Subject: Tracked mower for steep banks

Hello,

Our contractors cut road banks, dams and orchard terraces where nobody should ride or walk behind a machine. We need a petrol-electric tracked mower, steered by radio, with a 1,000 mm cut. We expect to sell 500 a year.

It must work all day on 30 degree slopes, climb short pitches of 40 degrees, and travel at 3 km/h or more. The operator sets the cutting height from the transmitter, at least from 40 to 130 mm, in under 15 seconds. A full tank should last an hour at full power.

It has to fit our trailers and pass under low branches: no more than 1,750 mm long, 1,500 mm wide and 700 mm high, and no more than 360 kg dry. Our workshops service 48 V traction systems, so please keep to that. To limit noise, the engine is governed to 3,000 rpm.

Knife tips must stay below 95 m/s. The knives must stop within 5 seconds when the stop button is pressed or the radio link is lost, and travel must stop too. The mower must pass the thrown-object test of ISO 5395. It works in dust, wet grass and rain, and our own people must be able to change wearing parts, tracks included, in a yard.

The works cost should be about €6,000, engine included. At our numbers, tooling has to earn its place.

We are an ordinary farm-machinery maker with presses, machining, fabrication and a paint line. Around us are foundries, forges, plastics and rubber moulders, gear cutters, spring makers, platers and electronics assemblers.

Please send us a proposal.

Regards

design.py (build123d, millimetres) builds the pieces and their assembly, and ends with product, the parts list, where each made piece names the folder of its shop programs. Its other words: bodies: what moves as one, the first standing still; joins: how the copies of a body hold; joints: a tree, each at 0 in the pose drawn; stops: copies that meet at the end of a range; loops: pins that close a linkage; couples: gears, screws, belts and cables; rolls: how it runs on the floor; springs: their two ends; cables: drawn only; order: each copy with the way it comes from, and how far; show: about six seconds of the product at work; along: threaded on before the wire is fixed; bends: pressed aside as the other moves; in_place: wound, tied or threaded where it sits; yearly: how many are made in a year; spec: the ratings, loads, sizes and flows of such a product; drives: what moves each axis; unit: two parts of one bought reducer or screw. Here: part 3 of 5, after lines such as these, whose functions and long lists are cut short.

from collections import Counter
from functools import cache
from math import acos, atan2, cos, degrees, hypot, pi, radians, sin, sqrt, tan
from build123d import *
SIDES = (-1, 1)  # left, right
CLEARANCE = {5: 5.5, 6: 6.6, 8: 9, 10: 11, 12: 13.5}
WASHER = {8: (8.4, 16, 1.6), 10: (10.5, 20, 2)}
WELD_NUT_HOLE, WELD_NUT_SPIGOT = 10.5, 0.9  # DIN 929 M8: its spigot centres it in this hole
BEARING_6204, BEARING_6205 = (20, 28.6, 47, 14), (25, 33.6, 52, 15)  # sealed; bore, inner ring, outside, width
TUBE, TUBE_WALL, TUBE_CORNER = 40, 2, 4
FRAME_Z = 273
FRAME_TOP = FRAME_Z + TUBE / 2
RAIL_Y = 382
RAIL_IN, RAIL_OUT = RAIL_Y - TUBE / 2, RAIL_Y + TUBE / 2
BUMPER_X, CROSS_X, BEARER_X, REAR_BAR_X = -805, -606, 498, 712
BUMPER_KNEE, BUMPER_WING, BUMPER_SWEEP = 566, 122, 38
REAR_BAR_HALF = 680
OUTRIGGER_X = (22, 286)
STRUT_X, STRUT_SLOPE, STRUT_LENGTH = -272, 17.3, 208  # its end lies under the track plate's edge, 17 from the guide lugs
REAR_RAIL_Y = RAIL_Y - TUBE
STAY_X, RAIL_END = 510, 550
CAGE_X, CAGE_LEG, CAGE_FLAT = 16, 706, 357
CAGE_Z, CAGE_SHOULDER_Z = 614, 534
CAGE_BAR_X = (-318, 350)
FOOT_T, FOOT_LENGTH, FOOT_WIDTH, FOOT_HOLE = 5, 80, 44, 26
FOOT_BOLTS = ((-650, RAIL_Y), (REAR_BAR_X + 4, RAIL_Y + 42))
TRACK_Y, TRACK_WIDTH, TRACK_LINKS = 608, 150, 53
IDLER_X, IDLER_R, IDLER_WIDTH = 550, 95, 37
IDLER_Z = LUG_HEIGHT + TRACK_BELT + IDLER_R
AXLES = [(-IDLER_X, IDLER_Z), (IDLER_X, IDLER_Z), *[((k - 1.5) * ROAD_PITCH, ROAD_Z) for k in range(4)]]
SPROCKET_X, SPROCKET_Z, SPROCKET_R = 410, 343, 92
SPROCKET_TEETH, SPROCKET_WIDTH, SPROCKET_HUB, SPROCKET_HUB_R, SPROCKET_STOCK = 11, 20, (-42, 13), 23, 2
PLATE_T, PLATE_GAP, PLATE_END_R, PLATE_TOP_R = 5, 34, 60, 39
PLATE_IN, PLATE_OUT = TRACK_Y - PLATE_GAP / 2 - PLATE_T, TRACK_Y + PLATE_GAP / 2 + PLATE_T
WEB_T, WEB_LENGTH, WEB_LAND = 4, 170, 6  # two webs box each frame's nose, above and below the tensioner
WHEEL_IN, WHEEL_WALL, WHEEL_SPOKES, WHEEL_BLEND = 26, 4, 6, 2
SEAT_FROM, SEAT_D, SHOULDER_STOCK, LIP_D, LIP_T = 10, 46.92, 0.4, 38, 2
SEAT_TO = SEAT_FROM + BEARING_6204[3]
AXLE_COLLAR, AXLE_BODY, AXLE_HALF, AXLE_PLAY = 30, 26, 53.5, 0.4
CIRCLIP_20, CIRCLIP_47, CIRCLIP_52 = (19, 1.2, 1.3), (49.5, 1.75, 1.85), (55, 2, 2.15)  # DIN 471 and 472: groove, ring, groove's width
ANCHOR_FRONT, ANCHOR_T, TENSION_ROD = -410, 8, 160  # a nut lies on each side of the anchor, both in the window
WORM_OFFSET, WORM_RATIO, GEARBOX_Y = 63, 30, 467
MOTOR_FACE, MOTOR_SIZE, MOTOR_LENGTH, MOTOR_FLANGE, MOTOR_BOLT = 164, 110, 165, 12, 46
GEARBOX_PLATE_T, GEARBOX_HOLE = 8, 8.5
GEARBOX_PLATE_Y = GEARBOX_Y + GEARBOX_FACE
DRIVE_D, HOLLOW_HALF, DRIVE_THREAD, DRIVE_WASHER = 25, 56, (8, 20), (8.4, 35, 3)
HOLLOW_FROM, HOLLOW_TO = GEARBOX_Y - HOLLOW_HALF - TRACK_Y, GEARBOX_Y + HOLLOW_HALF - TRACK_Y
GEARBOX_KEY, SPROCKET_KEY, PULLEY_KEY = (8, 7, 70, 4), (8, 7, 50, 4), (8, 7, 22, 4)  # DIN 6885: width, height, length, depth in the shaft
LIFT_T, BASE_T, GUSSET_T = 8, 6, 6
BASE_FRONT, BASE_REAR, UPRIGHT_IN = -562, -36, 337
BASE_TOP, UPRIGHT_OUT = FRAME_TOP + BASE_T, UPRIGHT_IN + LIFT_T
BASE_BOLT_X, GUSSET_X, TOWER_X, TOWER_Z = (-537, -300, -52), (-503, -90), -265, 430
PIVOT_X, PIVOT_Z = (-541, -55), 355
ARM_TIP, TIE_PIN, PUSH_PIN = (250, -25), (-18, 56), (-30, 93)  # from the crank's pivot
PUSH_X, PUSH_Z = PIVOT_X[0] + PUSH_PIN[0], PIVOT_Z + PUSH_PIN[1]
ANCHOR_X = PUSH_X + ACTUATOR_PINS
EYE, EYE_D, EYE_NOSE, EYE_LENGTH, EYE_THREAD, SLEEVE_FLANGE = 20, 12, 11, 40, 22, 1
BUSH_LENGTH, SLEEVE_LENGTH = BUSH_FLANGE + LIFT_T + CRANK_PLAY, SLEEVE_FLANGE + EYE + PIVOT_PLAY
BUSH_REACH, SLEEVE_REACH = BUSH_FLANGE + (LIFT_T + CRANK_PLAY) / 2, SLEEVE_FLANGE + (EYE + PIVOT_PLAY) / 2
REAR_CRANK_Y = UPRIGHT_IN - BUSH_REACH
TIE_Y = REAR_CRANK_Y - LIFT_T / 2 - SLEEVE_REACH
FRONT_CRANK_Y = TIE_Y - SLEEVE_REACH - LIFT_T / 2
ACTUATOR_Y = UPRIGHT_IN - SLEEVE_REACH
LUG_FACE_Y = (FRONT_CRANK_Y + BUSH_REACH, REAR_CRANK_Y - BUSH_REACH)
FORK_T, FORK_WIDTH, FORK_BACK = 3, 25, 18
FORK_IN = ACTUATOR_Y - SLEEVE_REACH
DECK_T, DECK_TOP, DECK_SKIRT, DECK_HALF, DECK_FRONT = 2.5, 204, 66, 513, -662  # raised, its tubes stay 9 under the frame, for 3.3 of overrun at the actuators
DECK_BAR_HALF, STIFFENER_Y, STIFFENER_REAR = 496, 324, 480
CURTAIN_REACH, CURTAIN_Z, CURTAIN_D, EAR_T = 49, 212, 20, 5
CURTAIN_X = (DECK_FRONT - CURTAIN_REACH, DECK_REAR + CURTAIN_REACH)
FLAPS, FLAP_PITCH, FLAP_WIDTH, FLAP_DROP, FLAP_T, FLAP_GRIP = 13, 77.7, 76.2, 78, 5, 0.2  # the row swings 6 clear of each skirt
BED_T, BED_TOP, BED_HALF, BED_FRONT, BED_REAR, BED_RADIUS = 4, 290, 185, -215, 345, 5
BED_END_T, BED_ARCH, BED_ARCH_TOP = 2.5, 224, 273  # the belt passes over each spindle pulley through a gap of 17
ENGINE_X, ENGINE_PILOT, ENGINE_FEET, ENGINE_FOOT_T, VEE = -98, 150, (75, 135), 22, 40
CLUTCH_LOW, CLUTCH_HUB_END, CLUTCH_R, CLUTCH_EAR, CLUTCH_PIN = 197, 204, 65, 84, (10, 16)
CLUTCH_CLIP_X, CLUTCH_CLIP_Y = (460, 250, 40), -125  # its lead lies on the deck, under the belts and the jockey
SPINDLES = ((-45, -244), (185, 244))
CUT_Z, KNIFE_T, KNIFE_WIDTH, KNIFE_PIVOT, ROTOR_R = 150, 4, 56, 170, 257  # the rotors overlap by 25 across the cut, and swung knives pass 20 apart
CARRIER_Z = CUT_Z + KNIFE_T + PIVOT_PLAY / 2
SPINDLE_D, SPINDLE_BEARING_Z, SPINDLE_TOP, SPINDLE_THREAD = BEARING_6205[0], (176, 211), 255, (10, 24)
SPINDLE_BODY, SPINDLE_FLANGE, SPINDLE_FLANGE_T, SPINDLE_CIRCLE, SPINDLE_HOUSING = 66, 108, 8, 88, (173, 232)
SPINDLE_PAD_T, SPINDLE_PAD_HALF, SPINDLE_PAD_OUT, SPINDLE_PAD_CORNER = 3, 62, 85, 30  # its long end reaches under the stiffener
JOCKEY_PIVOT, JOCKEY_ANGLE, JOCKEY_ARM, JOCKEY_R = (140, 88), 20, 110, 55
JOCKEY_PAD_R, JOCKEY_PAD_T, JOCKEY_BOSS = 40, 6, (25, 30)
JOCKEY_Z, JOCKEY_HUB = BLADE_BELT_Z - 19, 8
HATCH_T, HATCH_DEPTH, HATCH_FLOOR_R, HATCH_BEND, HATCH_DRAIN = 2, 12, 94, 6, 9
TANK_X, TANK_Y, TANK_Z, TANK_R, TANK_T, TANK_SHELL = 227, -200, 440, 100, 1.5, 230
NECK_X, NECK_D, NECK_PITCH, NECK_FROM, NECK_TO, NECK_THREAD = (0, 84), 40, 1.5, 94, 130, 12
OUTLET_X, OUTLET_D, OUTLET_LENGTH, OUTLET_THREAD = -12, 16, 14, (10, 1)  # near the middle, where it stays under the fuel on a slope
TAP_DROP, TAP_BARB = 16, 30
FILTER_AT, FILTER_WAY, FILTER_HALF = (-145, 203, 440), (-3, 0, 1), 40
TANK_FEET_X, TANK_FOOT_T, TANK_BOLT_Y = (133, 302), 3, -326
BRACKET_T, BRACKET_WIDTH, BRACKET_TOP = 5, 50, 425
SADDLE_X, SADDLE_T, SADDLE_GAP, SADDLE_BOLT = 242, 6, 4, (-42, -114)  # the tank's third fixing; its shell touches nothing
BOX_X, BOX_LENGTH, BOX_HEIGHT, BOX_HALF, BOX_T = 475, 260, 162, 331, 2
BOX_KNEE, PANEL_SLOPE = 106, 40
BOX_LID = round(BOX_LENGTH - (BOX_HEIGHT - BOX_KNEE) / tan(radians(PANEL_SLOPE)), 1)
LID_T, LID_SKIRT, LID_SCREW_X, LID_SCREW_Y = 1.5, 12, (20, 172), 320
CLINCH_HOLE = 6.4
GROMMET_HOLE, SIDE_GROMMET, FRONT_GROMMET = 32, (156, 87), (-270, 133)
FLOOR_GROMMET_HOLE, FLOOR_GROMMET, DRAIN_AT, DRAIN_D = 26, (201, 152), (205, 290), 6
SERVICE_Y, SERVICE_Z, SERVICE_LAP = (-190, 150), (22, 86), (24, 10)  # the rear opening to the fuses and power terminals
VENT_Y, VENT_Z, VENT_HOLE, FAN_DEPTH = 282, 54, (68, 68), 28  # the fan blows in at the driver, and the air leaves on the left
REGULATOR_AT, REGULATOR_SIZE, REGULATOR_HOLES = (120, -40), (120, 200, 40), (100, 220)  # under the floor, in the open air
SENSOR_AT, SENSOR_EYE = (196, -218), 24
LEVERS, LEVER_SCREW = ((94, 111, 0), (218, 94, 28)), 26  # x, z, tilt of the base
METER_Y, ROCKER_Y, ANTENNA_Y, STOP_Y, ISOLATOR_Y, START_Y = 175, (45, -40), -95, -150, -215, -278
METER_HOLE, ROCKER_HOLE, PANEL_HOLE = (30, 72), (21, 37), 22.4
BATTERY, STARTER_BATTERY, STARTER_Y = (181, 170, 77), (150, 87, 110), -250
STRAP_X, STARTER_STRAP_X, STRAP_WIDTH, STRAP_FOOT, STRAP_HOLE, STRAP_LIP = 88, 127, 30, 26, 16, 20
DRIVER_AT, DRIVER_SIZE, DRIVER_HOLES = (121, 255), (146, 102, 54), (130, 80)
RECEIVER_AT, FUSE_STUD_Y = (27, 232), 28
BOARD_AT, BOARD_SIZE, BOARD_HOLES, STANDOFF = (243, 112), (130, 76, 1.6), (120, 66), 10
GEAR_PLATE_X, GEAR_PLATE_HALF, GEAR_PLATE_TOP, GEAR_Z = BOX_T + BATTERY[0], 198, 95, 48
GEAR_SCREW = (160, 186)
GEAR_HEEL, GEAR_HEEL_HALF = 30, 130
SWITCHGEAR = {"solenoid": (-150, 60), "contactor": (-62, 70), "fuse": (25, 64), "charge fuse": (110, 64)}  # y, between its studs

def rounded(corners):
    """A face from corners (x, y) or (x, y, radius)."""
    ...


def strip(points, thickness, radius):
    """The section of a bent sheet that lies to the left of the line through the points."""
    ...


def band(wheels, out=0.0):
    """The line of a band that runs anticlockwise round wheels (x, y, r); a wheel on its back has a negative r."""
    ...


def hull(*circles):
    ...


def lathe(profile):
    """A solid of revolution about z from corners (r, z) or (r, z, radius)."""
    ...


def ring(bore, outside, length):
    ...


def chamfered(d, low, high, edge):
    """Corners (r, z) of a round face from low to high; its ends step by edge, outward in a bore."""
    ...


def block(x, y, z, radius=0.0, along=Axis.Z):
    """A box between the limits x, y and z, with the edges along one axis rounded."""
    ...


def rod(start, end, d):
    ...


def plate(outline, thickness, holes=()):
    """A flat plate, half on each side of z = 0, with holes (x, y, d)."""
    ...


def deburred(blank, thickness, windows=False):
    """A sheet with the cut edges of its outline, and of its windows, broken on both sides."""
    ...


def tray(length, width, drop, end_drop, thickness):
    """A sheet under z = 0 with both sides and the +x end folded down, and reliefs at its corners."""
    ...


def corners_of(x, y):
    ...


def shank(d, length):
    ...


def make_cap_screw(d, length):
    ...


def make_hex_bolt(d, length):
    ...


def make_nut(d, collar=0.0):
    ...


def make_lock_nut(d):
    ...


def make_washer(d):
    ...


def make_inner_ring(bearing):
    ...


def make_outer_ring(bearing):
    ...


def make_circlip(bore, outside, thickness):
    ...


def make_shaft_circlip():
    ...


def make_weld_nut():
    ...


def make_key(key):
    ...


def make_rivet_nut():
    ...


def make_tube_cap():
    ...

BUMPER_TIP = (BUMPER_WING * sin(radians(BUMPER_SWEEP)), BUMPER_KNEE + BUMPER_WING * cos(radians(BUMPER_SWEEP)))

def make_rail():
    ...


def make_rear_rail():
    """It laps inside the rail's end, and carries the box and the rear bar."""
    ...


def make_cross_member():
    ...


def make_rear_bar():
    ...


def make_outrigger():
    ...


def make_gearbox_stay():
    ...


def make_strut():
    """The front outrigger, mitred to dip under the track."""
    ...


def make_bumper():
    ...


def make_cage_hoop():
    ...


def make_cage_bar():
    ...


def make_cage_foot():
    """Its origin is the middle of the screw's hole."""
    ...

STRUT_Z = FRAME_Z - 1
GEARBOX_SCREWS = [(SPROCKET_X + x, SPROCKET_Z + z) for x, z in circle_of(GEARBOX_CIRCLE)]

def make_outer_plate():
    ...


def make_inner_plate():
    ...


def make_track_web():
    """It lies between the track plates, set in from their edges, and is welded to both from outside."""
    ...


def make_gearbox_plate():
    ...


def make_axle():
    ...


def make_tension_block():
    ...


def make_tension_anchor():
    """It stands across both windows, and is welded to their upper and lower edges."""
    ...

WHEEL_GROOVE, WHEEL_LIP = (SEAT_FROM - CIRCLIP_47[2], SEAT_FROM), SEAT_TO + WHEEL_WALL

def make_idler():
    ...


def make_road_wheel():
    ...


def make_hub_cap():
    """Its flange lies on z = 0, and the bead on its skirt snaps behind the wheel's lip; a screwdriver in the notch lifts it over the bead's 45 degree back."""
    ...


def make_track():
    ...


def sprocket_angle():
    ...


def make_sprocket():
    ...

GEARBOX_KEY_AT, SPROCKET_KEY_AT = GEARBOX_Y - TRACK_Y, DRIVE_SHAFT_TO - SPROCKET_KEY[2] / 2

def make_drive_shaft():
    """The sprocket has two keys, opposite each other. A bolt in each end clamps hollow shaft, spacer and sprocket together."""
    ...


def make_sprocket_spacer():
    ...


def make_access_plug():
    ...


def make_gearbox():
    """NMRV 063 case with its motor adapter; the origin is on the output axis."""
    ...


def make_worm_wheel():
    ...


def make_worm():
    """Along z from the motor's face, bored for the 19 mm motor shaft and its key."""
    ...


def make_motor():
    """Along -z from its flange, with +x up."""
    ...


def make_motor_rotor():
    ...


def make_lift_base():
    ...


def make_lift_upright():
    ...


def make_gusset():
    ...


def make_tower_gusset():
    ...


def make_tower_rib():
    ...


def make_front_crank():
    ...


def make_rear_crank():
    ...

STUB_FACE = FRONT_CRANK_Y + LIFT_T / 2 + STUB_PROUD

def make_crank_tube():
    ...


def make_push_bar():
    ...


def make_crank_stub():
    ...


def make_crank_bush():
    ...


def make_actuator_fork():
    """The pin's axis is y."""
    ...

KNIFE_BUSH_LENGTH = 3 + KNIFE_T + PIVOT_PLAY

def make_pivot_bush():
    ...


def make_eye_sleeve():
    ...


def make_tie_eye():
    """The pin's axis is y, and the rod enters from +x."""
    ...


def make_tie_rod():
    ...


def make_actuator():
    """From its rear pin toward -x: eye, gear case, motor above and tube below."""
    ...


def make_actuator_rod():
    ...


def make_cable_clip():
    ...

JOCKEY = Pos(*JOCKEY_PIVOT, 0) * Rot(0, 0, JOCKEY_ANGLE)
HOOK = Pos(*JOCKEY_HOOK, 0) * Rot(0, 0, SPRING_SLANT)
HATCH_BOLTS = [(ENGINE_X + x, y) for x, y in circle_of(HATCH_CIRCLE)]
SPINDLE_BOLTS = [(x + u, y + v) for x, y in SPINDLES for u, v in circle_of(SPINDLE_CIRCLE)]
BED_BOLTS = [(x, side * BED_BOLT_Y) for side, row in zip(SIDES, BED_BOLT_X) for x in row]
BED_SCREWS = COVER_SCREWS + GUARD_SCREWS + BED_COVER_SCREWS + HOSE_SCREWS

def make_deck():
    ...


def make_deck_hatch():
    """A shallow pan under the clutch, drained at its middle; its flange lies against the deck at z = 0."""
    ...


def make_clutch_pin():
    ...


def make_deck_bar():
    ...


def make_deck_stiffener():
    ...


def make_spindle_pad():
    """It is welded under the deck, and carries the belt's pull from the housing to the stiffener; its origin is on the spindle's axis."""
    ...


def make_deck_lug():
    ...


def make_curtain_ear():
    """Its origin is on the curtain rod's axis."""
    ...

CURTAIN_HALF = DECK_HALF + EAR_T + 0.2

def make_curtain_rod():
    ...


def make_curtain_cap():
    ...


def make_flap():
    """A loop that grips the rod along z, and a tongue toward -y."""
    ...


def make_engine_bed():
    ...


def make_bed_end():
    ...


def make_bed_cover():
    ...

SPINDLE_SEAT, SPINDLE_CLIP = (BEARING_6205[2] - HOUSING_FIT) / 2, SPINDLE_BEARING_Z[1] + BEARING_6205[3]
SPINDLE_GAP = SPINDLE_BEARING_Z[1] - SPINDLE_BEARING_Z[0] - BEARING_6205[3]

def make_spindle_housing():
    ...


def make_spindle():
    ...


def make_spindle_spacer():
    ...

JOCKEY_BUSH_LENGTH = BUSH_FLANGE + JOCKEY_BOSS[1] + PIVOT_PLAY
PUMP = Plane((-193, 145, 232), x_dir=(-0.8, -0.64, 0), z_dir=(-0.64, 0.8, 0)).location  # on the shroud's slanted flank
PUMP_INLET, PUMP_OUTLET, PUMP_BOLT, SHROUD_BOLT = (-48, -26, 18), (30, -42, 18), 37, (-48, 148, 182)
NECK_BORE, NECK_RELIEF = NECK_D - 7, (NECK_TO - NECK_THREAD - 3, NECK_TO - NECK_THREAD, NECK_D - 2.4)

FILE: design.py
NECK_PROFILE = [(NECK_BORE / 2, NECK_FROM), (NECK_D / 2, NECK_FROM), (NECK_D / 2, NECK_RELIEF[0]), *[(NECK_RELIEF[2] / 2, z) for z in NECK_RELIEF[:2]], (NECK_D / 2, NECK_RELIEF[1]),
                *chamfered(NECK_D, NECK_FROM, NECK_TO, -1)[2:], *chamfered(NECK_BORE, NECK_TO, NECK_FROM, 0.4)[:2]]


def make_filler_neck():
    """Threaded M40 x 1.5 for the cap, with a relief under the thread."""
    return lathe(NECK_PROFILE)


def make_tank_outlet():
    """A boss, tapped M10 x 1 for the fuel tap."""
    return ring(OUTLET_THREAD[0], OUTLET_D, OUTLET_LENGTH)


def make_fuel_tap():
    """It seals on the boss at z = 0, with its strainer in the tank, its barb toward -x and its wing toward -y."""
    with BuildPart() as part:
        add(lathe([(0, -TAP_DROP), (6, -TAP_DROP), (6, -5), (8, -5), (8, 0), (OUTLET_THREAD[0] / 2, 0), (OUTLET_THREAD[0] / 2, 9), (3.5, 9), (3.5, 28), (0, 28)]))
        add([rod((0, 9, -TAP_DROP), (0, -12, -TAP_DROP), 18), rod((0, 0, -TAP_DROP), (-TAP_BARB, 0, -TAP_DROP), 7.4), block((-13, 13), (-26, -12), (-TAP_DROP - 2, 2 - TAP_DROP), 3)])
    return part.part


def make_tank_cap(diameter):
    """It seals on the neck at z = 0."""
    with BuildPart() as part:
        add(lathe([(NECK_D / 2, -11), (diameter / 2, -11), (diameter / 2, 6, 4), (0, 9), (0, 0), (NECK_D / 2, 0)]))
        extrude(Plane.XZ * rounded([(3 - diameter / 2, 4), (diameter / 2 - 3, 4), (14, 20, 5), (-14, 20, 5)]), amount=5, both=True)
        with PolarLocations(diameter / 2 + 1.5, 12, 15):
            add(rod((0, 0, -11), (0, 0, 9), 6), mode=Mode.SUBTRACT)
    return part.part


def make_tank_foot():
    """It stands on its bracket at z = 0, with its back against the shell at y = 0."""
    with BuildPart() as part:
        extrude(Plane.YZ * strip([(-42, 0), (0, 0), (0, 38)], TANK_FOOT_T, TANK_FOOT_T), amount=15, both=True)
        with Locations((0, TANK_BOLT_Y - TANK_Y + TANK_R)):
            Hole(CLEARANCE[8] / 2, depth=5)
    return part.part


def make_tank_bracket():
    """Its top face is z = 0, and its back lies on the rail at y = 0."""
    with BuildPart() as part:
        extrude(Plane.YZ * strip([(56, 0), (0, 0), (0, FRAME_Z - 14 - BRACKET_TOP)], BRACKET_T, BRACKET_T), amount=BRACKET_WIDTH / 2, both=True)
        with Locations((0, TANK_BOLT_Y + RAIL_IN)):
            Hole(WELD_NUT_HOLE / 2, depth=6)
    return part.part


def make_tank_saddle():
    """It is welded to the rail and carries the tank by its lug; its origin is on the tank's axis."""
    rail, z = -RAIL_IN - TANK_Y, FRAME_Z - TANK_Z
    with BuildSketch() as outline:
        add(rounded([(rail, z - 16), (rail + 20, z - 16, 20), (-66, -140, 40), (-20, -134, 10), (-20, -62), (-78, -62), (rail, z + 16)]))
        Circle(TANK_R + SADDLE_GAP, mode=Mode.SUBTRACT)
    return plate(outline.sketch, SADDLE_T, [(*SADDLE_BOLT, WELD_NUT_HOLE)])


def make_tank_lug():
    """It is welded round 120 of the shell's bottom; its origin is on the tank's axis."""
    with BuildSketch() as outline:
        add(rounded([(-70, -50), (-84, -70, 4), (-58, -130, 14), (-26, -132, 14), (34, -106, 4), (26, -70)]))
        Circle(TANK_R, mode=Mode.SUBTRACT)
    return plate(outline.sketch, TANK_FOOT_T, [(*SADDLE_BOLT, CLEARANCE[10])])


# Electrical box

BOX_LINE = [(0, BOX_HEIGHT), (0, 0), (BOX_LENGTH, 0), (BOX_LENGTH, BOX_KNEE), (BOX_LID, BOX_HEIGHT)]
PANEL = Plane(((BOX_LID + BOX_LENGTH) / 2, 0, (BOX_HEIGHT + BOX_KNEE) / 2), x_dir=(BOX_LENGTH - BOX_LID, 0, BOX_KNEE - BOX_HEIGHT), z_dir=(BOX_HEIGHT - BOX_KNEE, 0, BOX_LENGTH - BOX_LID))
BUTTON_Y = (ANTENNA_Y, STOP_Y, ISOLATOR_Y, START_Y)
STRAP_HOLES = [(0, side * (BATTERY[1] + STRAP_HOLE)) for side in SIDES]
STARTER_STRAP_HOLES = [(side * STRAP_WIDTH / 4, STARTER_BATTERY[1] / 2 + STRAP_HOLE) for side in SIDES]
FLOOR_SCREWS = ([(STRAP_X + x, y) for x, y in STRAP_HOLES] + [(STARTER_STRAP_X + x, STARTER_Y + y) for x, y in STARTER_STRAP_HOLES]
                + [(GEAR_SCREW[0], side * GEAR_SCREW[1]) for side in SIDES] + [(DRIVER_AT[0] + x / 2, DRIVER_AT[1] + y / 2) for x, y in corners_of(*DRIVER_HOLES)])
LID_SCREWS = [(x, side * LID_SCREW_Y) for side in SIDES for x in LID_SCREW_X]
BOARD_HOLE_PLACES = [(k * BOARD_HOLES[0] / 2, side * BOARD_HOLES[1] / 2) for k in (-1, 0, 1) for side in SIDES]
BOARD_SCREWS = [(BOARD_AT[0] + y, BOARD_AT[1] + z) for y, z in BOARD_HOLE_PLACES]
LEVER_SCREWS = [(x + k * LEVER_SCREW * cos(radians(tilt)), z - k * LEVER_SCREW * sin(radians(tilt))) for x, z, tilt in LEVERS for k in SIDES]
GEAR_STUDS = [y + side * span / 2 for y, span in SWITCHGEAR.values() for side in SIDES]
REGULATOR_STUDS = [(REGULATOR_AT[0] + x / 2, REGULATOR_AT[1] + y / 2) for x, y in corners_of(*REGULATOR_HOLES)]
SERVICE_SCREWS = [(y + side * SERVICE_LAP[0] / 2, z - way * 10) for side, y in zip(SIDES, SERVICE_Y) for way, z in zip(SIDES, SERVICE_Z)]


def box_blank():
    with BuildPart() as part:
        extrude(Plane.XZ * strip(BOX_LINE, BOX_T, BOX_T), amount=BOX_HALF, both=True)
        for places, d in ((FLOOR_SCREWS, CLINCH_HOLE), (REGULATOR_STUDS, 5), ([FLOOR_GROMMET], FLOOR_GROMMET_HOLE), ([(DRAIN_AT[0], side * DRAIN_AT[1]) for side in SIDES], DRAIN_D)):
            with Locations(*places):
                Hole(d / 2, depth=BOX_T)
        with BuildSketch(Plane.YZ.offset(BOX_LENGTH)):
            add(rounded([(SERVICE_Y[i], SERVICE_Z[j], 6) for i, j in ((0, 0), (1, 0), (1, 1), (0, 1))]))
            with Locations(*SERVICE_SCREWS):
                Circle(CLINCH_HOLE / 2)
            with Locations(*[(side * VENT_Y, VENT_Z) for side in SIDES]):
                Rectangle(*VENT_HOLE)
        extrude(amount=-BOX_T, mode=Mode.SUBTRACT)
        with BuildSketch(Plane.YZ):
            for places, d in ((BOARD_SCREWS, 4.2), ([FRONT_GROMMET], GROMMET_HOLE)):
                with Locations(*places):
                    Circle(d / 2)
        extrude(amount=BOX_T, mode=Mode.SUBTRACT)
        with BuildSketch(PANEL):
            with Locations(*[(0, y) for y in BUTTON_Y]):
                Circle(PANEL_HOLE / 2)
            for y, size in ((METER_Y, METER_HOLE), *[(y, ROCKER_HOLE) for y in ROCKER_Y]):
                with Locations((0, y)):
                    Rectangle(*size)
        extrude(amount=-BOX_T, mode=Mode.SUBTRACT)
    return part.part


def make_box():
    return deburred(box_blank(), BOX_T)


def box_side(nuts):
    """The left wall, outside y = 0, with a flange for the lid."""
    top, corner = BOX_HEIGHT - 3 * BOX_T, 2 * BOX_T
    with BuildPart() as part:
        with BuildSketch(Plane.XZ):
            add(rounded([(0, top), (0, 0, corner), (BOX_LENGTH, 0, corner), (BOX_LENGTH, BOX_KNEE, corner), (BOX_LID + (BOX_HEIGHT - top) / tan(radians(PANEL_SLOPE)), top)]))
            for places, d in (([SIDE_GROMMET], GROMMET_HOLE), *[([place], CLINCH_HOLE) for place in nuts]):
                with Locations(*places):
                    Circle(d / 2, mode=Mode.SUBTRACT)
        extrude(amount=BOX_T)
        extrude(Plane.YZ.offset(8) * strip([(21, BOX_HEIGHT), (-BOX_T, BOX_HEIGHT), (-BOX_T, top - 5)], BOX_T, BOX_T), amount=BOX_LID - 16)
        with Locations(*[(x, BOX_HALF - LID_SCREW_Y, BOX_HEIGHT) for x in LID_SCREW_X]):
            Hole(CLINCH_HOLE / 2, depth=BOX_T)
    return part.part


def make_box_side_left():
    return box_side(LEVER_SCREWS)


def make_box_side_right():
    with BuildPart() as part:
        add(mirror(box_side([]), Plane.XZ, mode=Mode.PRIVATE))
    return part.part

def box_lid_blank():
    """It lies on z = 0; its rear lip laps over the panel and sheds the rain."""
    half, fold, slope = BOX_HALF + BOX_T + 2, BOX_LID + 1.5, radians(PANEL_SLOPE)
    with BuildPart() as part:
        with Locations(Pos(BOX_LID - 3, 0, LID_T) * Rot(0, 0, 180)):
            add(tray(BOX_LID, 2 * half, LID_SKIRT, LID_SKIRT, LID_T))
        lip = strip([(fold + LID_SKIRT * cos(slope), LID_T - LID_SKIRT * sin(slope)), (fold, LID_T), (BOX_LID / 2, LID_T)], LID_T, LID_T)
        extrude(Plane.XZ * lip, amount=half - 3 * LID_T, both=True)
        with Locations(*LID_SCREWS):
            Hole(3, depth=LID_T)
    return part.part


def make_box_lid():
    return deburred(box_lid_blank(), LID_T)


def service_cover_blank():
    """Drawn flat, with the machine's y and z as its x and y."""
    corners = [(SERVICE_Y[i] + SIDES[i] * SERVICE_LAP[0], SERVICE_Z[j] + SIDES[j] * SERVICE_LAP[1], 5) for i, j in ((0, 0), (1, 0), (1, 1), (0, 1))]
    return plate(rounded(corners), LID_T, [(y, z, 6) for y, z in SERVICE_SCREWS])


def make_service_cover():
    return deburred(service_cover_blank(), LID_T)


def make_battery_strap():
    out, foot, top = BATTERY[1] + BOX_T, BATTERY[1] + STRAP_FOOT, 2 * BATTERY[2] + BOX_T
    with BuildPart() as part:
        extrude(Plane.YZ * strip([(foot, BOX_T), (out, BOX_T), (out, top), (-out, top), (-out, BOX_T), (-foot, BOX_T)], BOX_T, BOX_T), amount=STRAP_WIDTH / 2, both=True)
        with Locations(*STRAP_HOLES):
            Hole(3, depth=BOX_T)
    return part.part


def make_starter_strap():
    """It hooks over the battery from one side; a tab behind keeps the battery against the front wall."""
    out, foot, top = STARTER_BATTERY[1] / 2 + BOX_T, STARTER_BATTERY[1] / 2 + STRAP_FOOT, STARTER_BATTERY[2] + BOX_T
    end = 2 * BOX_T + STARTER_BATTERY[0] - STARTER_STRAP_X
    with BuildPart() as part:
        extrude(Plane.YZ * strip([(foot, BOX_T), (out, BOX_T), (out, top), (-out, top), (-out, top - STRAP_LIP)], BOX_T, BOX_T), amount=STRAP_WIDTH / 2, both=True)
        extrude(Plane.XZ * strip([(end, top - STRAP_LIP), (end, top), (0, top)], BOX_T, BOX_T), amount=STRAP_WIDTH / 2, both=True)
        with Locations(*STARTER_STRAP_HOLES):
            Hole(3, depth=BOX_T)
        with Locations((0, FUSE_STUD_Y, top)):
            Hole(2.5, depth=BOX_T)
    return part.part


def gear_plate_blank():
    """It stands behind the batteries, its face at x = 0, and carries the switchgear. A heel, folded back onto the floor, props it against their weight."""
    reach = GEAR_SCREW[0] - GEAR_PLATE_X - 10
    with BuildPart() as part:
        extrude(Plane.XZ * strip([(reach, 0), (BOX_T, 0), (BOX_T, GEAR_PLATE_TOP)], BOX_T, BOX_T), amount=GEAR_PLATE_HALF, both=True)
        add(block((reach, BOX_T), (-BATTERY[1] - 4, BATTERY[1] + 4), (0, 3 * BOX_T)), mode=Mode.SUBTRACT)
        extrude(Plane.XZ * strip([(0, GEAR_Z), (0, 0), (GEAR_HEEL, 0)], BOX_T, BOX_T), amount=GEAR_HEEL_HALF, both=True)
        add([rod((0, y, GEAR_Z), (BOX_T, y, GEAR_Z), 5) for y in GEAR_STUDS], mode=Mode.SUBTRACT)
        with Locations(*[(GEAR_SCREW[0] - GEAR_PLATE_X, side * GEAR_SCREW[1]) for side in SIDES]):
            Hole(3, depth=BOX_T)
    return part.part


def make_gear_plate():
    return deburred(gear_plate_blank(), BOX_T)


def make_control_board():
    with BuildPart() as part:
        with BuildSketch():
            RectangleRounded(*BOARD_SIZE[:2], 2)
            with Locations(*BOARD_HOLE_PLACES):
                Circle(1.6, mode=Mode.SUBTRACT)
        extrude(amount=BOARD_SIZE[2])
    return part.part


BATTERY_POST = 66


def make_battery():
    """Lying on its side, with its terminals toward +y."""
    length, width, height = BATTERY
    with BuildPart() as part:
        Box(length, width, height)
        fillet(part.edges(), 3)
        add([rod((side * BATTERY_POST, 0, 0), (side * BATTERY_POST, width / 2 + 4, 0), 12) for side in SIDES])
    return part.part


def make_starter_battery():
    length, width, height = STARTER_BATTERY
    with BuildPart() as part:
        Box(length, width, height)
        fillet(part.edges(), 3)
        add([rod((-56, side * 32, 0), (-56, side * 32, height / 2 + 6), 11) for side in SIDES])
    return part.part


def make_driver():
    length, width, height = DRIVER_SIZE
    with BuildPart() as part:
        add([block((-length / 2, length / 2), (-width / 2, width / 2), (0, BOX_T), 4), block((-56, 56), (-width / 2, width / 2), (0, height - 12))])
        add([block((-56, 30), (y - 1.5, y + 1.5), (0, height)) for y in range(-45, 46, 10)] + [block((36, 54), (-48, 48), (0, height - 2))])
        with GridLocations(*DRIVER_HOLES, 2, 2):
            Hole(3, depth=5)
    return part.part


def switchgear(name, *bodies):
    """A unit on a strap with two holes; it stands on z = 0."""
    span = SWITCHGEAR[name][1]
    with BuildPart() as part:
        with BuildSketch():
            SlotCenterToCenter(span, 16, rotation=90)
            with GridLocations(1, span, 1, 2):
                Circle(CLEARANCE[5] / 2, mode=Mode.SUBTRACT)
        extrude(amount=2)
        add(list(bodies))
    return part.part


def make_solenoid():
    return switchgear("solenoid", rod((24, 0, 21), (-8, 0, 21), 40), block((-20, -8), (-20, 20), (1, 42), 4, Axis.X), *[rod((-20, side * 12, 21), (-36, side * 12, 21), 6) for side in SIDES])


def make_contactor():
    return switchgear("contactor", block((-22, 28), (-25, 25), (0, 46), 5), *[rod((-22, side * 14, 24), (-36, side * 14, 24), 8) for side in SIDES])


def make_fuse():
    return switchgear("fuse", block((-14, 14), (-23, 23), (0, 24), 3), *[rod((-14, side * 14, 12), (-24, side * 14, 12), 6) for side in SIDES])


def make_regulator():
    """It stands on two feet at z = 0, with an air gap under its finned case and a fan in the middle of the fins."""
    (length, width, height), (pitch, span) = REGULATOR_SIZE, REGULATOR_HOLES
    with BuildPart() as part:
        add(block((-length / 2, length / 2), (-width / 2, width / 2), (6, height), 4))
        add([block((x - 3, x + 3), (14 - width / 2, width / 2 - 14), (20, height)) for x in range(-50, 51, 10)], mode=Mode.SUBTRACT)
        add(block((-40, 40), (-40, 40), (20, height), 6))
        add(Pos(0, 0, height - 4) * ring(34, 76, 4), mode=Mode.SUBTRACT)
        for side in SIDES:
            add([block((-length / 2, length / 2), sorted((side * (width / 2 - 8), side * (span / 2 + 9))), (0, 2)), block((-50, 50), sorted((side * (width / 2 - 8), side * (width / 2 - 2))), (0, 6))])
        with GridLocations(pitch, span, 2, 2):
            Hole(3, depth=5)
    return part.part


def make_current_sensor():
    """It stands on z = 0; the batteries' minus cable runs through it along x."""
    with BuildPart() as part:
        add([block((-10, 10), (-15, 15), (0, 4), 2), block((-6, 6), (-13, 13), (0, SENSOR_EYE + 13), 3, Axis.X)])
        add(rod((-10, 0, SENSOR_EYE), (10, 0, SENSOR_EYE), 12), mode=Mode.SUBTRACT)
    return part.part


def make_blade_fuse():
    """An in-line holder that hangs on its lug at the origin."""
    with BuildPart() as part:
        add([block((-14, 7), (-7, 7), (0, 2), 3), block((-44, -12), (-8, 8), (0, 22), 3)])
        Hole(CLEARANCE[5] / 2)
    return part.part


def cable_tie(*circles):
    """A band along z round circles (x, y, r), with its head beside the first."""
    x, y, r = circles[0]
    with BuildPart() as part:
        extrude(Face(band(list(circles), 1.2), [band(list(circles))]), amount=2.4, both=True)
        add(block((x - 3, x + 3), (y + r + 0.3, y + r + 6), (-4, 4), 1))
    return part.part


def make_rail_tie():
    """Round the rail and the three cables on it; +x is outward."""
    c = TUBE / 2 - TUBE_CORNER
    return cable_tie((4, 27, 6), (-10, 24, 3.5), (-c, c, TUBE_CORNER), (-c, -c, TUBE_CORNER), (c, -c, TUBE_CORNER), (c, c, TUBE_CORNER), (15, 23, 2.5))


def make_stop_tie():
    """Round the cables to the deck; it is too large to be pulled through their grommet."""
    return cable_tie((0, 1, 11.5), (-1, -0.5, 11.5), (1, -0.5, 11.5))


def make_receiver():
    return block((-16, 16), (-26, 26), (0, 15), 3)


def panel_button(*head):
    """A unit for a 22 mm hole, its threaded barrel under z = 0 and its head above."""
    return lathe([(0, -32), (10, -32), (10, -12), (11, -12), (11, 0), *head])


def make_antenna():
    return lathe([(0, -12), (11, -12), (11, 0), (14, 0), (14, 6), (9, 9), (9, 22), (13, 24), (13, 32, 4), (0, 32)])


def make_stop_button():
    return panel_button((15, 0), (15, 8), (11, 9), (11, 20), (20, 21), (20, 31, 5), (0, 34))


def make_isolator():
    return panel_button((22, 0), (22, 8), (11, 10), (11, 36), (24, 38), (24, 52, 5), (0, 55))


def make_start_button():
    return panel_button((15, 0), (15, 9, 2), (10, 9), (10, 14, 2), (0, 14))


def snap_in(hole, depth):
    """A unit with a bezel above z = 0 and two barbs that catch behind the panel."""
    x, y = hole[0] / 2, hole[1] / 2
    with BuildPart() as part:
        add([block((-x - 2.5, x + 2.5), (-y - 5, y + 5), (0, 3), 2), block((0.1 - x, x - 0.1), (0.1 - y, y - 0.1), (-depth, 0))])
        for side in SIDES:
            extrude(Plane.YZ * rounded([(side * (y - 1), -BOX_T), (side * (y + 0.5), -BOX_T), (side * (y - 1), -BOX_T - 9)]), amount=4, both=True)
    return part.part


def make_meter():
    with BuildPart() as part:
        add(snap_in(METER_HOLE, 18))
        add(block((-11, 11), (-31, 31), (2, 3)), mode=Mode.SUBTRACT)
    return part.part


def make_rocker():
    with BuildPart() as part:
        add(snap_in(ROCKER_HOLE, 26))
        extrude(Plane.YZ * rounded([(-18, 3), (18, 3), (18, 11), (0, 6), (-18, 5)]), amount=9, both=True)
    return part.part


def make_vent(depth):
    """A filter with straight slats along y; with depth, a fan lies behind it."""
    half = VENT_HOLE[0] / 2
    with BuildPart() as part:
        add([snap_in(VENT_HOLE, depth), block((-half - 2.5, half + 2.5), (-half - 5, half + 5), (3, 7), 2)])
        add([block((x - 2.5, x + 2.5), (4 - half, half - 4), (-depth, 7)) for x in range(-27, 28, 9)], mode=Mode.SUBTRACT)
    return part.part


def make_grommet(hole, leads):
    """It sits in a wall between z = -BOX_T and z = 0; its membrane closes round each cable."""
    r = hole / 2
    with BuildPart() as part:
        add(lathe([(0, -BOX_T), (r - 3, -BOX_T), (r - 3, -BOX_T - 2), (r + 2, -BOX_T - 2, 0.8), (r + 2, -BOX_T), (r, -BOX_T), (r, 0), (r + 2, 0), (r + 2, 2, 0.8), (r - 3, 2), (r - 3, 0), (0, 0)]))
        for x, y, d in leads.values():
            with Locations((x, y)):
                Hole(d / 2, depth=BOX_T)
    return part.part


def make_lever_base():
    """It lies on z = 0, with +y up; the lever turns on the rivet at its origin."""
    with BuildPart() as part:
        extrude(rounded([(-36, 10, 2), (-36, -8, 2), (-27, -14), (-27, -28, 3), (27, -28, 3), (27, -14), (36, -8, 2), (36, 10, 2), (26, 17), (-26, 17)]), amount=3)
        add([rod((0, 0, 3), (0, 0, 5.6), 8), rod((0, 0, 5.6), (0, 0, 8), 16), block((-27, -17), (-20, -12), (0, 10), 2, Axis.X)])
        with GridLocations(2 * LEVER_SCREW, 1, 2, 1):
            Hole(CLEARANCE[5] / 2)
    return part.part


def make_lever():
    with BuildPart() as part:
        with BuildSketch(Plane.XY.offset(3)):
            add([hull((0, 0, 11), (0, 62, 4)), hull((0, 0, 11), (0, -26, 5))])
            Circle(4.03, mode=Mode.SUBTRACT)
        extrude(amount=2.6)
    return part.part


def make_lever_knob():
    with BuildPart() as part:
        with Locations(Plane((0, 58, 4.3), z_dir=(0, 1, 0))):
            add(lathe([(0, 12), (0, 34), (17, 34, 9), (17, 14, 9), (6, 14), (6, 12)]))
        add(rod((0, 65, 4.3), (0, 72, 4.3), 11))
        add(make_lever(), mode=Mode.SUBTRACT)
    return part.part


# Places

FLIP = Rot(180, 0, 0)


def across(x, y, z, way):
    """A place whose z points along the machine's y, one way or the other."""
    return Pos(x, y, z) * Rot(-90 * way, 0, 0)


def outward(x, y, z, side):
    return across(x, side * y, z, side)


def upright(y, x=0, z=0):
    return across(x, y, z, -1)


def along_x(x, y, z, way=1):
    return Pos(x, y, z) * Rot(0, 90 * way, 0)


def facing_back(x, y, z):
    """A place whose x, y and z are the machine's y, z and x."""
    return Plane((x, y, z), x_dir=(0, 1, 0), z_dir=(1, 0, 0)).location


def lift(z):
    return Pos(0, 0, z)


def wheel_places(axles):
    return [across(x, side * TRACK_Y + way * WHEEL_IN, z, way) for side in SIDES for x, z in axles for way in (side, -side)]


IDLERS, ROAD_WHEELS = wheel_places(AXLES[:2]), wheel_places(AXLES[2:])
WHEELS = IDLERS + ROAD_WHEELS
NOSE_RUN, NOSE_RISE = SPROCKET_X + IDLER_X, SPROCKET_Z - IDLER_Z
NOSE_SLOPE = degrees(atan2(NOSE_RISE, NOSE_RUN) + acos((PLATE_END_R - PLATE_TOP_R) / hypot(NOSE_RUN, NOSE_RISE))) - 90  # of the track plates' upper edge
WEBS = [Pos(-IDLER_X, side * TRACK_Y, IDLER_Z) * Rot(0, -slope, 0) * Pos(WEB_LENGTH / 2, 0, way * (PLATE_END_R - WEB_LAND - WEB_T / 2)) for side in SIDES for way, slope in ((-1, 0), (1, NOSE_SLOPE))]
SPROCKETS = [outward(SPROCKET_X, TRACK_Y, SPROCKET_Z, side) * Rot(0, 0, -side * sprocket_angle()) for side in SIDES]
SHAFT_ENDS = [at * end for at in SPROCKETS for end in (lift(SPROCKET_HUB[1]), lift(HOLLOW_FROM) * FLIP)]
GEARBOX_BOLTS = [outward(x, GEARBOX_PLATE_Y + GEARBOX_PLATE_T, z, side) for side in SIDES for x, z in GEARBOX_SCREWS]
MOTORS = [Plane((SPROCKET_X - MOTOR_FACE, side * GEARBOX_Y, SPROCKET_Z + WORM_OFFSET), x_dir=(0, 0, 1), z_dir=(1, 0, 0)).location for side in SIDES]
STRUTS = [Plane((STRUT_X, side * RAIL_OUT, STRUT_Z), x_dir=(side, 0, 0), z_dir=(0, side * cos(radians(STRUT_SLOPE)), -sin(radians(STRUT_SLOPE)))).location for side in SIDES]
CAPS = ([Plane((BUMPER_X + BUMPER_TIP[0], side * BUMPER_TIP[1], FRAME_Z), x_dir=(0, 0, 1), z_dir=(BUMPER_TIP[0], side * (BUMPER_TIP[1] - BUMPER_KNEE), 0)).location for side in SIDES]
        + [outward(x, y, z, side) for x, y, z in [(REAR_BAR_X, REAR_BAR_HALF, FRAME_Z), *[(x, PLATE_OUT, FRAME_Z) for x in OUTRIGGER_X]] for side in SIDES]
        + [place * lift(STRUT_LENGTH) for place in STRUTS] + [outward(DECK_FRONT + TUBE / 2, DECK_BAR_HALF, DECK_TOP + TUBE / 2, side) for side in SIDES]
        + [along_x(RAIL_END, side * RAIL_Y, FRAME_Z) for side in SIDES])
FRAME_BOLTS = [(x, side * RAIL_Y, BASE_T) for side in SIDES for x in BASE_BOLT_X] + [(x, side * y, FOOT_T) for side in SIDES for x, y in FOOT_BOLTS]
TIPS = [(x + ARM_TIP[0], PIVOT_Z + ARM_TIP[1]) for x in PIVOT_X]
TIES = [(x + TIE_PIN[0], PIVOT_Z + TIE_PIN[1]) for x in PIVOT_X]
PIVOTS = ([across(PIVOT_X[1], side * UPRIGHT_IN, PIVOT_Z, -side) for side in SIDES]
          + [across(x, side * y, z, way * side) for (x, z), y, way in zip(TIPS, LUG_FACE_Y, SIDES) for side in SIDES])
EYES = ([across(ANCHOR_X, side * UPRIGHT_IN, PUSH_Z, -side) for side in SIDES] + [across(TIES[1][0], side * (TIE_Y + SLEEVE_REACH), TIES[1][1], -side) for side in SIDES]
        + [outward(TIES[0][0], TIE_Y - SLEEVE_REACH, TIES[0][1], side) for side in SIDES] + [outward(PUSH_X, FORK_IN, PUSH_Z, side) for side in SIDES])
OVER_SLEEVE, BEHIND_PLATE = lift(SLEEVE_LENGTH + WASHER[8][2]), lift(-LIFT_T) * FLIP
CLIPS = ((-298, 447, 32), (-240, 376, 70), (-120, 328, 0))  # x, z, slope of the lead
ENGINE, BOX = Pos(ENGINE_X, 0, BED_TOP), Pos(BOX_X, 0, FRAME_TOP)
ENGINE_SCREWS = ([outward(*SHROUD_BOLT, side) for side in SIDES] + [PUMP * Pos(0, side * PUMP_BOLT, 12) for side in SIDES] + [upright(-140, 65, z) for z in (111, 177)]
                 + [along_x(-290, y, z, -1) for y in (-51, 44) for z in (136, 162)])
ROTORS = [Pos(x, y, 0) * Rot(0, 0, 90 * k) for k, (x, y) in enumerate(SPINDLES)]
KNIVES = [rotor * Rot(0, 0, turn) * Pos(KNIFE_PIVOT, 0, CUT_Z) for rotor in ROTORS for turn in (0, 180)]
KNIFE_BUSHES = [knife * lift(CARRIER_Z - CUT_Z - KNIFE_BUSH_LENGTH) for knife in KNIVES]
WELD_NUTS = [(x, y, DECK_TOP - DECK_T) for x, y in BED_BOLTS] + [(x, TANK_BOLT_Y, BRACKET_TOP - BRACKET_T) for x in TANK_FEET_X]
JOCKEY_BOLT = Pos(*JOCKEY_PIVOT, DECK_TOP + JOCKEY_PAD_T)
PIVOT_ENDS = [at * lift(BUSH_LENGTH) for at in PIVOTS] + [JOCKEY_BOLT * lift(JOCKEY_BUSH_LENGTH)]
SPRING = JOCKEY * HOOK * lift(JOCKEY_Z) * Rot(90, 0, 0) * Rot(0, 0, 90)
TANK = Pos(TANK_X, TANK_Y, TANK_Z)
SADDLE = facing_back(SADDLE_X, TANK_Y, TANK_Z)
TANK_LUG_SCREW = SADDLE * Pos(*SADDLE_BOLT, SADDLE_T / 2 + TANK_FOOT_T)
FUEL_TAP, FUEL_FILTER = TANK * Pos(OUTLET_X, 0, 3 - TANK_R - OUTLET_LENGTH), Plane(FILTER_AT, z_dir=FILTER_WAY).location
ON_PANEL = BOX * PANEL.location
LEVER_PIVOTS = [BOX * outward(x, BOX_HALF + BOX_T, z, -1) for x, z, _ in LEVERS]
CLINCH_NUTS = ([BOX * Pos(x, y, 0) * FLIP for x, y in FLOOR_SCREWS] + [BOX * Pos(x, y, BOX_HEIGHT - BOX_T) * FLIP for x, y in LID_SCREWS]
               + [BOX * across(x, -BOX_HALF, z, 1) for x, z in LEVER_SCREWS] + [Pos(x, y, BED_TOP - BED_T) * FLIP for x, y in BED_SCREWS]
               + [BOX * along_x(BOX_LENGTH - BOX_T, y, z, -1) for y, z in SERVICE_SCREWS])
FUSE_STUD = BOX * Pos(STARTER_STRAP_X, STARTER_Y + FUSE_STUD_Y, BOX_T + STARTER_BATTERY[2])
STUDS = [BOX * along_x(GEAR_PLATE_X, y, BOX_T + GEAR_Z) for y in GEAR_STUDS] + [BOX * Pos(x, y, BOX_T) * FLIP for x, y in REGULATOR_STUDS] + [FUSE_STUD]
BOARD = BOX * facing_back(STANDOFF, *BOARD_AT)
GEAR = {name: BOX * along_x(GEAR_PLATE_X + BOX_T, y, BOX_T + GEAR_Z) for name, (y, _) in SWITCHGEAR.items()}
BATTERIES = [BOX * Pos(BOX_T + BATTERY[0] / 2, side * BATTERY[1] / 2, BOX_T + (k + 0.5) * BATTERY[2]) * Rot(0, 0, 90 - 90 * side) for k in (0, 1) for side in SIDES]
STARTER = BOX * Pos(BOX_T + STARTER_BATTERY[0] / 2, STARTER_Y, BOX_T + STARTER_BATTERY[2] / 2)


def copies(piece, places):
    return [place * piece for place in places]


if __name__ == "__main__":
    assembly = Compound(children=[
        *copies(make_rail(), [Pos(0, side * RAIL_Y, FRAME_Z) for side in SIDES]),  # Rail
        *copies(make_rear_rail(), [Pos(0, side * REAR_RAIL_Y, FRAME_Z) for side in SIDES]),  # Rear rail
        *copies(make_cross_member(), [Pos(x, 0, FRAME_Z) for x in (CROSS_X, BEARER_X)]),  # Cross member
        Pos(REAR_BAR_X, 0, FRAME_Z) * make_rear_bar(),  # Rear bar-1
        Pos(BUMPER_X, 0, FRAME_Z) * make_bumper(),  # Bumper-1
        *copies(make_outrigger(), [outward(x, RAIL_OUT, FRAME_Z, side) for side in SIDES for x in OUTRIGGER_X]),  # Outrigger
        *copies(make_strut(), STRUTS),  # Strut
        *copies(make_gearbox_stay(), [outward(STAY_X, RAIL_OUT, FRAME_Z, side) for side in SIDES]),  # Gearbox stay
        *copies(make_gearbox_plate(), [upright(side * (GEARBOX_PLATE_Y + GEARBOX_PLATE_T / 2)) for side in SIDES]),  # Gearbox plate
        *copies(make_inner_plate(), [upright(side * (PLATE_IN + PLATE_T / 2)) for side in SIDES]),  # Inner track plate
        *copies(make_outer_plate(), [upright(side * (PLATE_OUT - PLATE_T / 2)) for side in SIDES]),  # Outer track plate
        *copies(make_track_web(), WEBS),  # Track frame web
        *copies(make_axle(), [outward(x, TRACK_Y, z, side) for side in SIDES for x, z in AXLES[1:]]),  # Axle
        *copies(make_axle(), [outward(-IDLER_X, TRACK_Y, IDLER_Z, side) for side in SIDES]),  # Front axle
        *copies(make_tension_anchor(), [along_x(ANCHOR_FRONT + ANCHOR_T / 2, side * TRACK_Y, IDLER_Z, -1) for side in SIDES]),  # Tension anchor
        *copies(make_tension_block(), [upright(side * TRACK_Y, -IDLER_X, IDLER_Z) for side in SIDES]),  # Tension block
        *copies(shank(12, TENSION_ROD), [along_x(AXLE_COLLAR / 2 + TENSION_ROD - IDLER_X, side * TRACK_Y, IDLER_Z) for side in SIDES]),  # Tension screw
        *copies(make_nut(12), [along_x(ANCHOR_FRONT + x, side * TRACK_Y, IDLER_Z, way) for side in SIDES for x, way in ((0, -1), (ANCHOR_T, 1))]),  # Tension nut
        *copies(make_tube_cap(), CAPS),  # Tube cap
        *copies(make_rivet_nut(), [Pos(x, y, FRAME_TOP) for x, y, _ in FRAME_BOLTS]),  # Rivet nut
        *copies(make_washer(8), [Pos(x, y, FRAME_TOP + t) for x, y, t in FRAME_BOLTS]),  # Frame washer
        *copies(make_cap_screw(8, 25), [Pos(x, y, FRAME_TOP + t + WASHER[8][2]) for x, y, t in FRAME_BOLTS]),  # Frame screw with thread lock
        *copies(make_cage_hoop(), [Pos(CAGE_X, side * RAIL_Y, 0) for side in SIDES]),  # Cage hoop
        *copies(make_cage_bar(), [Pos(x, 0, CAGE_Z) for x in CAGE_BAR_X]),  # Cage bar
        *copies(make_cage_foot(), [Pos(x, side * y, FRAME_TOP + FOOT_T / 2) * Rot(0, 0, 90 * k * side) for side in SIDES for k, (x, y) in enumerate(FOOT_BOLTS)]),  # Cage foot

        *copies(make_track(), [upright(side * TRACK_Y) for side in SIDES]),  # Track
        *copies(make_idler(), IDLERS),  # Idler wheel
        *copies(make_road_wheel(), ROAD_WHEELS),  # Road wheel
        *copies(make_inner_ring(BEARING_6204), [wheel * lift(SEAT_FROM) for wheel in WHEELS]),  # Wheel bearing 2RS inner ring
        *copies(make_outer_ring(BEARING_6204), [wheel * lift(SEAT_FROM) for wheel in WHEELS]),  # Wheel bearing 2RS outer ring
        *copies(make_circlip(42, *CIRCLIP_47[:2]), [wheel * lift(SEAT_FROM - CIRCLIP_47[1]) for wheel in WHEELS]),  # Wheel circlip
        *copies(make_shaft_circlip(), [wheel * lift(SEAT_TO) for wheel in WHEELS]),  # Axle circlip
        *copies(make_hub_cap(), [wheel * lift(WHEEL_LIP) for wheel in ROAD_WHEELS]),  # Hub cap
        *copies(make_sprocket(), SPROCKETS),  # Sprocket
        *copies(make_drive_shaft(), SPROCKETS),  # Drive shaft
        *copies(make_key(GEARBOX_KEY), [at * Pos(DRIVE_D / 2 - GEARBOX_KEY[3], 0, GEARBOX_KEY_AT) for at in SPROCKETS]),  # Gearbox key
        *copies(make_key(SPROCKET_KEY), [at * Rot(0, 0, turn) * Pos(DRIVE_D / 2 - SPROCKET_KEY[3], 0, SPROCKET_KEY_AT) for at in SPROCKETS for turn in (0, 180)]),  # Sprocket key
        *copies(make_sprocket_spacer(), [at * lift(HOLLOW_TO) for at in SPROCKETS]),  # Sprocket spacer
        *copies(ring(*DRIVE_WASHER), SHAFT_ENDS),  # Sprocket washer
        *copies(make_hex_bolt(8, 20), [at * lift(DRIVE_WASHER[2]) for at in SHAFT_ENDS]),  # Sprocket bolt with thread lock
        *copies(make_access_plug(), [outward(SPROCKET_X, PLATE_OUT, SPROCKET_Z, side) for side in SIDES]),  # Access plug
        *copies(make_gearbox(), [Pos(SPROCKET_X, side * GEARBOX_Y, SPROCKET_Z) for side in SIDES]),  # Gearbox
        *copies(make_worm_wheel(), [at * lift(GEARBOX_Y - TRACK_Y) for at in SPROCKETS]),  # Gearbox worm wheel
        *copies(make_worm(), MOTORS),  # Gearbox worm
        *copies(make_washer(8), GEARBOX_BOLTS),  # Gearbox washer
        *copies(make_hex_bolt(8, 20), [at * lift(WASHER[8][2]) for at in GEARBOX_BOLTS]),  # Gearbox bolt with thread lock
        *copies(make_motor(), MOTORS),  # Drive motor
        *copies(make_motor_rotor(), MOTORS),  # Drive motor rotor
        *copies(make_cap_screw(8, 25), [at * Pos(x, y, -MOTOR_FLANGE) * FLIP for at in MOTORS for x, y in corners_of(MOTOR_BOLT, MOTOR_BOLT)]),  # Motor screw with thread lock

        *copies(make_lift_base(), [Pos(0, side * RAIL_Y, FRAME_TOP + BASE_T / 2) * Rot(90 - 90 * side, 0, 0) for side in SIDES]),  # Lift base
        *copies(make_lift_upright(), [upright(side * (UPRIGHT_IN + LIFT_T / 2)) for side in SIDES]),  # Lift upright
        *copies(make_gusset(), [Plane((x, side * UPRIGHT_OUT, BASE_TOP), x_dir=(0, side, 0), z_dir=(side, 0, 0)).location for side in SIDES for x in GUSSET_X]),  # Gusset
        *copies(make_tower_gusset(), [Plane((TOWER_X, side * UPRIGHT_OUT, BASE_TOP), x_dir=(0, side, 0), z_dir=(side, 0, 0)).location for side in SIDES]),  # Tower gusset
        *copies(make_tower_rib(), [Pos(TOWER_X - GUSSET_T / 2, side * UPRIGHT_OUT, TOWER_Z - GUSSET_T / 2) * Rot(90 - 90 * side, 0, 0) for side in SIDES]),  # Tower rib
        *copies(make_crank_bush(), [outward(PIVOT_X[0], UPRIGHT_IN, PIVOT_Z, side) for side in SIDES]),  # Crank bush
        *copies(make_front_crank(), [upright(side * FRONT_CRANK_Y, PIVOT_X[0], PIVOT_Z) for side in SIDES]),  # Front crank
        upright(0, PIVOT_X[0], PIVOT_Z) * make_crank_tube(),  # Crank tube-1
        upright(0, PUSH_X, PUSH_Z) * make_push_bar(),  # Push bar-1
        *copies(make_crank_stub(), [outward(PIVOT_X[0], STUB_FACE, PIVOT_Z, side) for side in SIDES]),  # Crank stub
        *copies(make_actuator_fork(), [Pos(PUSH_X, side * (FORK_IN + SLEEVE_LENGTH / 2), PUSH_Z) for side in SIDES]),  # Actuator fork
        *copies(make_rear_crank(), [upright(side * REAR_CRANK_Y, PIVOT_X[1], PIVOT_Z) for side in SIDES]),  # Rear crank
        *copies(make_pivot_bush(), PIVOTS),  # Pivot bush
        *copies(make_washer(10), PIVOT_ENDS),  # Pivot washer
        *copies(make_lock_nut(10), [at * lift(WASHER[10][2]) for at in PIVOT_ENDS]),  # Pivot nut
        *copies(make_cap_screw(10, 35), [at * BEHIND_PLATE for at in PIVOTS]),  # Pivot screw
        *copies(make_eye_sleeve(), EYES),  # Eye sleeve
        *copies(make_washer(8), [at * lift(SLEEVE_LENGTH) for at in EYES[:6]]),  # Eye washer
        *copies(make_lock_nut(8), [at * OVER_SLEEVE for at in EYES[:4]] + [at * BEHIND_PLATE for at in EYES[4:6]]),  # Eye nut
        *copies(make_cap_screw(8, 45), [at * BEHIND_PLATE for at in EYES[:4]] + [at * OVER_SLEEVE for at in EYES[4:6]]),  # Eye screw

        *copies(make_cap_screw(8, 45), [at * lift(SLEEVE_LENGTH + FORK_T) for at in EYES[6:]]),  # Push bar screw with thread lock
        *copies(make_tie_rod(), [Pos((TIES[0][0] + TIES[1][0]) / 2, side * TIE_Y, TIES[0][1]) for side in SIDES]),  # Tie rod
        *copies(make_tie_eye(), [Pos(x, side * TIE_Y, z) * Rot(0, 0, 180 * k) for side in SIDES for k, (x, z) in enumerate(TIES)]),  # Tie rod eye
        *copies(make_nut(10), [along_x(x + way * EYE_LENGTH, side * TIE_Y, z, way) for side in SIDES for way, (x, z) in zip((1, -1), TIES)]),  # Tie rod nut
        *copies(make_actuator(), [Pos(ANCHOR_X, side * ACTUATOR_Y, PUSH_Z) for side in SIDES]),  # Lift actuator
        *copies(make_actuator_rod(), [Pos(PUSH_X, side * ACTUATOR_Y, PUSH_Z) for side in SIDES]),  # Lift actuator rod
        *copies(make_cable_clip(), [outward(x, UPRIGHT_OUT, z, side) * Rot(0, 0, side * slope) for side in SIDES for x, z, slope in CLIPS] + [Pos(x, CLUTCH_CLIP_Y, DECK_TOP) for x in CLUTCH_CLIP_X]),  # Cable clip

        lift(DECK_TOP) * make_deck(),  # Deck-1
        Pos(DECK_FRONT + TUBE / 2, 0, DECK_TOP + TUBE / 2) * make_deck_bar(),  # Deck bar-1
        *copies(make_deck_stiffener(), [Pos(0, side * STIFFENER_Y, DECK_TOP + TUBE / 2) for side in SIDES]),  # Deck stiffener
        *copies(make_deck_lug(), [upright(side * (y - way * LIFT_T / 2), x, z) for (x, z), y, way in zip(TIPS, LUG_FACE_Y, SIDES) for side in SIDES]),  # Deck lug
        *copies(make_curtain_ear(), [upright(side * (DECK_HALF + EAR_T / 2), x, CURTAIN_Z) * Rot(0, 180 * k, 0) for k, x in enumerate(CURTAIN_X) for side in SIDES]),  # Curtain ear
        *copies(make_curtain_rod(), [upright(0, x, CURTAIN_Z) for x in CURTAIN_X]),  # Curtain rod
        *copies(make_curtain_cap(), [outward(x, CURTAIN_HALF, CURTAIN_Z, side) for x in CURTAIN_X for side in SIDES]),  # Curtain cap
        *copies(make_flap(), [upright((k - FLAPS // 2) * FLAP_PITCH, x, CURTAIN_Z) for x in CURTAIN_X for k in range(FLAPS)]),  # Curtain flap
        lift(BED_TOP) * make_engine_bed(),  # Engine bed-1
        facing_back(BED_FRONT + 2 * BED_END_T, 0, DECK_TOP) * make_bed_end(),  # Bed end-1
        Pos(BED_REAR, 0, BED_TOP) * make_bed_cover(),  # Bed cover-1
        *copies(make_weld_nut(), [Pos(*at) * FLIP for at in WELD_NUTS] + [Pos(x, y, DECK_TOP) for x, y in HATCH_BOLTS] + [SADDLE * Pos(*SADDLE_BOLT, -SADDLE_T / 2) * FLIP]),  # Weld nut
        Pos(ENGINE_X, 0, DECK_TOP - DECK_T) * make_deck_hatch(),  # Deck hatch-1
        Pos(ENGINE_X - CLUTCH_EAR, 0, DECK_TOP - DECK_T - HATCH_DEPTH) * make_clutch_pin(),  # Clutch stop pin-1
        *copies(make_hex_bolt(8, 12), [Pos(x, y, DECK_TOP - DECK_T - HATCH_T) * FLIP for x, y in HATCH_BOLTS]),  # Hatch bolt with thread lock
        *copies(make_hex_bolt(8, 16), [Pos(x, y, DECK_TOP + BED_T) for x, y in BED_BOLTS]),  # Bed bolt with thread lock
        *copies(make_spindle_pad(), [Pos(x, y, DECK_TOP - DECK_T - SPINDLE_PAD_T / 2) * Rot(0, 0, 90 - 90 * side) for side, (x, y) in zip(SIDES, SPINDLES)]),  # Spindle pad
        *copies(make_spindle_housing(), ROTORS),  # Spindle housing
        *copies(make_hex_bolt(8, 25), [Pos(x, y, DECK_TOP + SPINDLE_FLANGE_T) for x, y in SPINDLE_BOLTS]),  # Spindle housing bolt
        *copies(make_lock_nut(8), [Pos(x, y, DECK_TOP - DECK_T - SPINDLE_PAD_T) * FLIP for x, y in SPINDLE_BOLTS]),  # Spindle housing nut
        *copies(make_inner_ring(BEARING_6205), [at * lift(z) for at in ROTORS for z in SPINDLE_BEARING_Z]),  # Spindle bearing 2RS inner ring
        *copies(make_outer_ring(BEARING_6205), [at * lift(z) for at in ROTORS for z in SPINDLE_BEARING_Z]),  # Spindle bearing 2RS outer ring
        *copies(make_circlip(46, *CIRCLIP_52[:2]), [at * lift(SPINDLE_CLIP) for at in ROTORS]),  # Spindle circlip
        *copies(make_spindle(), ROTORS),  # Spindle
        *copies(make_spindle_spacer(), [at * lift(SPINDLE_BEARING_Z[1] - SPINDLE_GAP) for at in ROTORS]),  # Spindle spacer
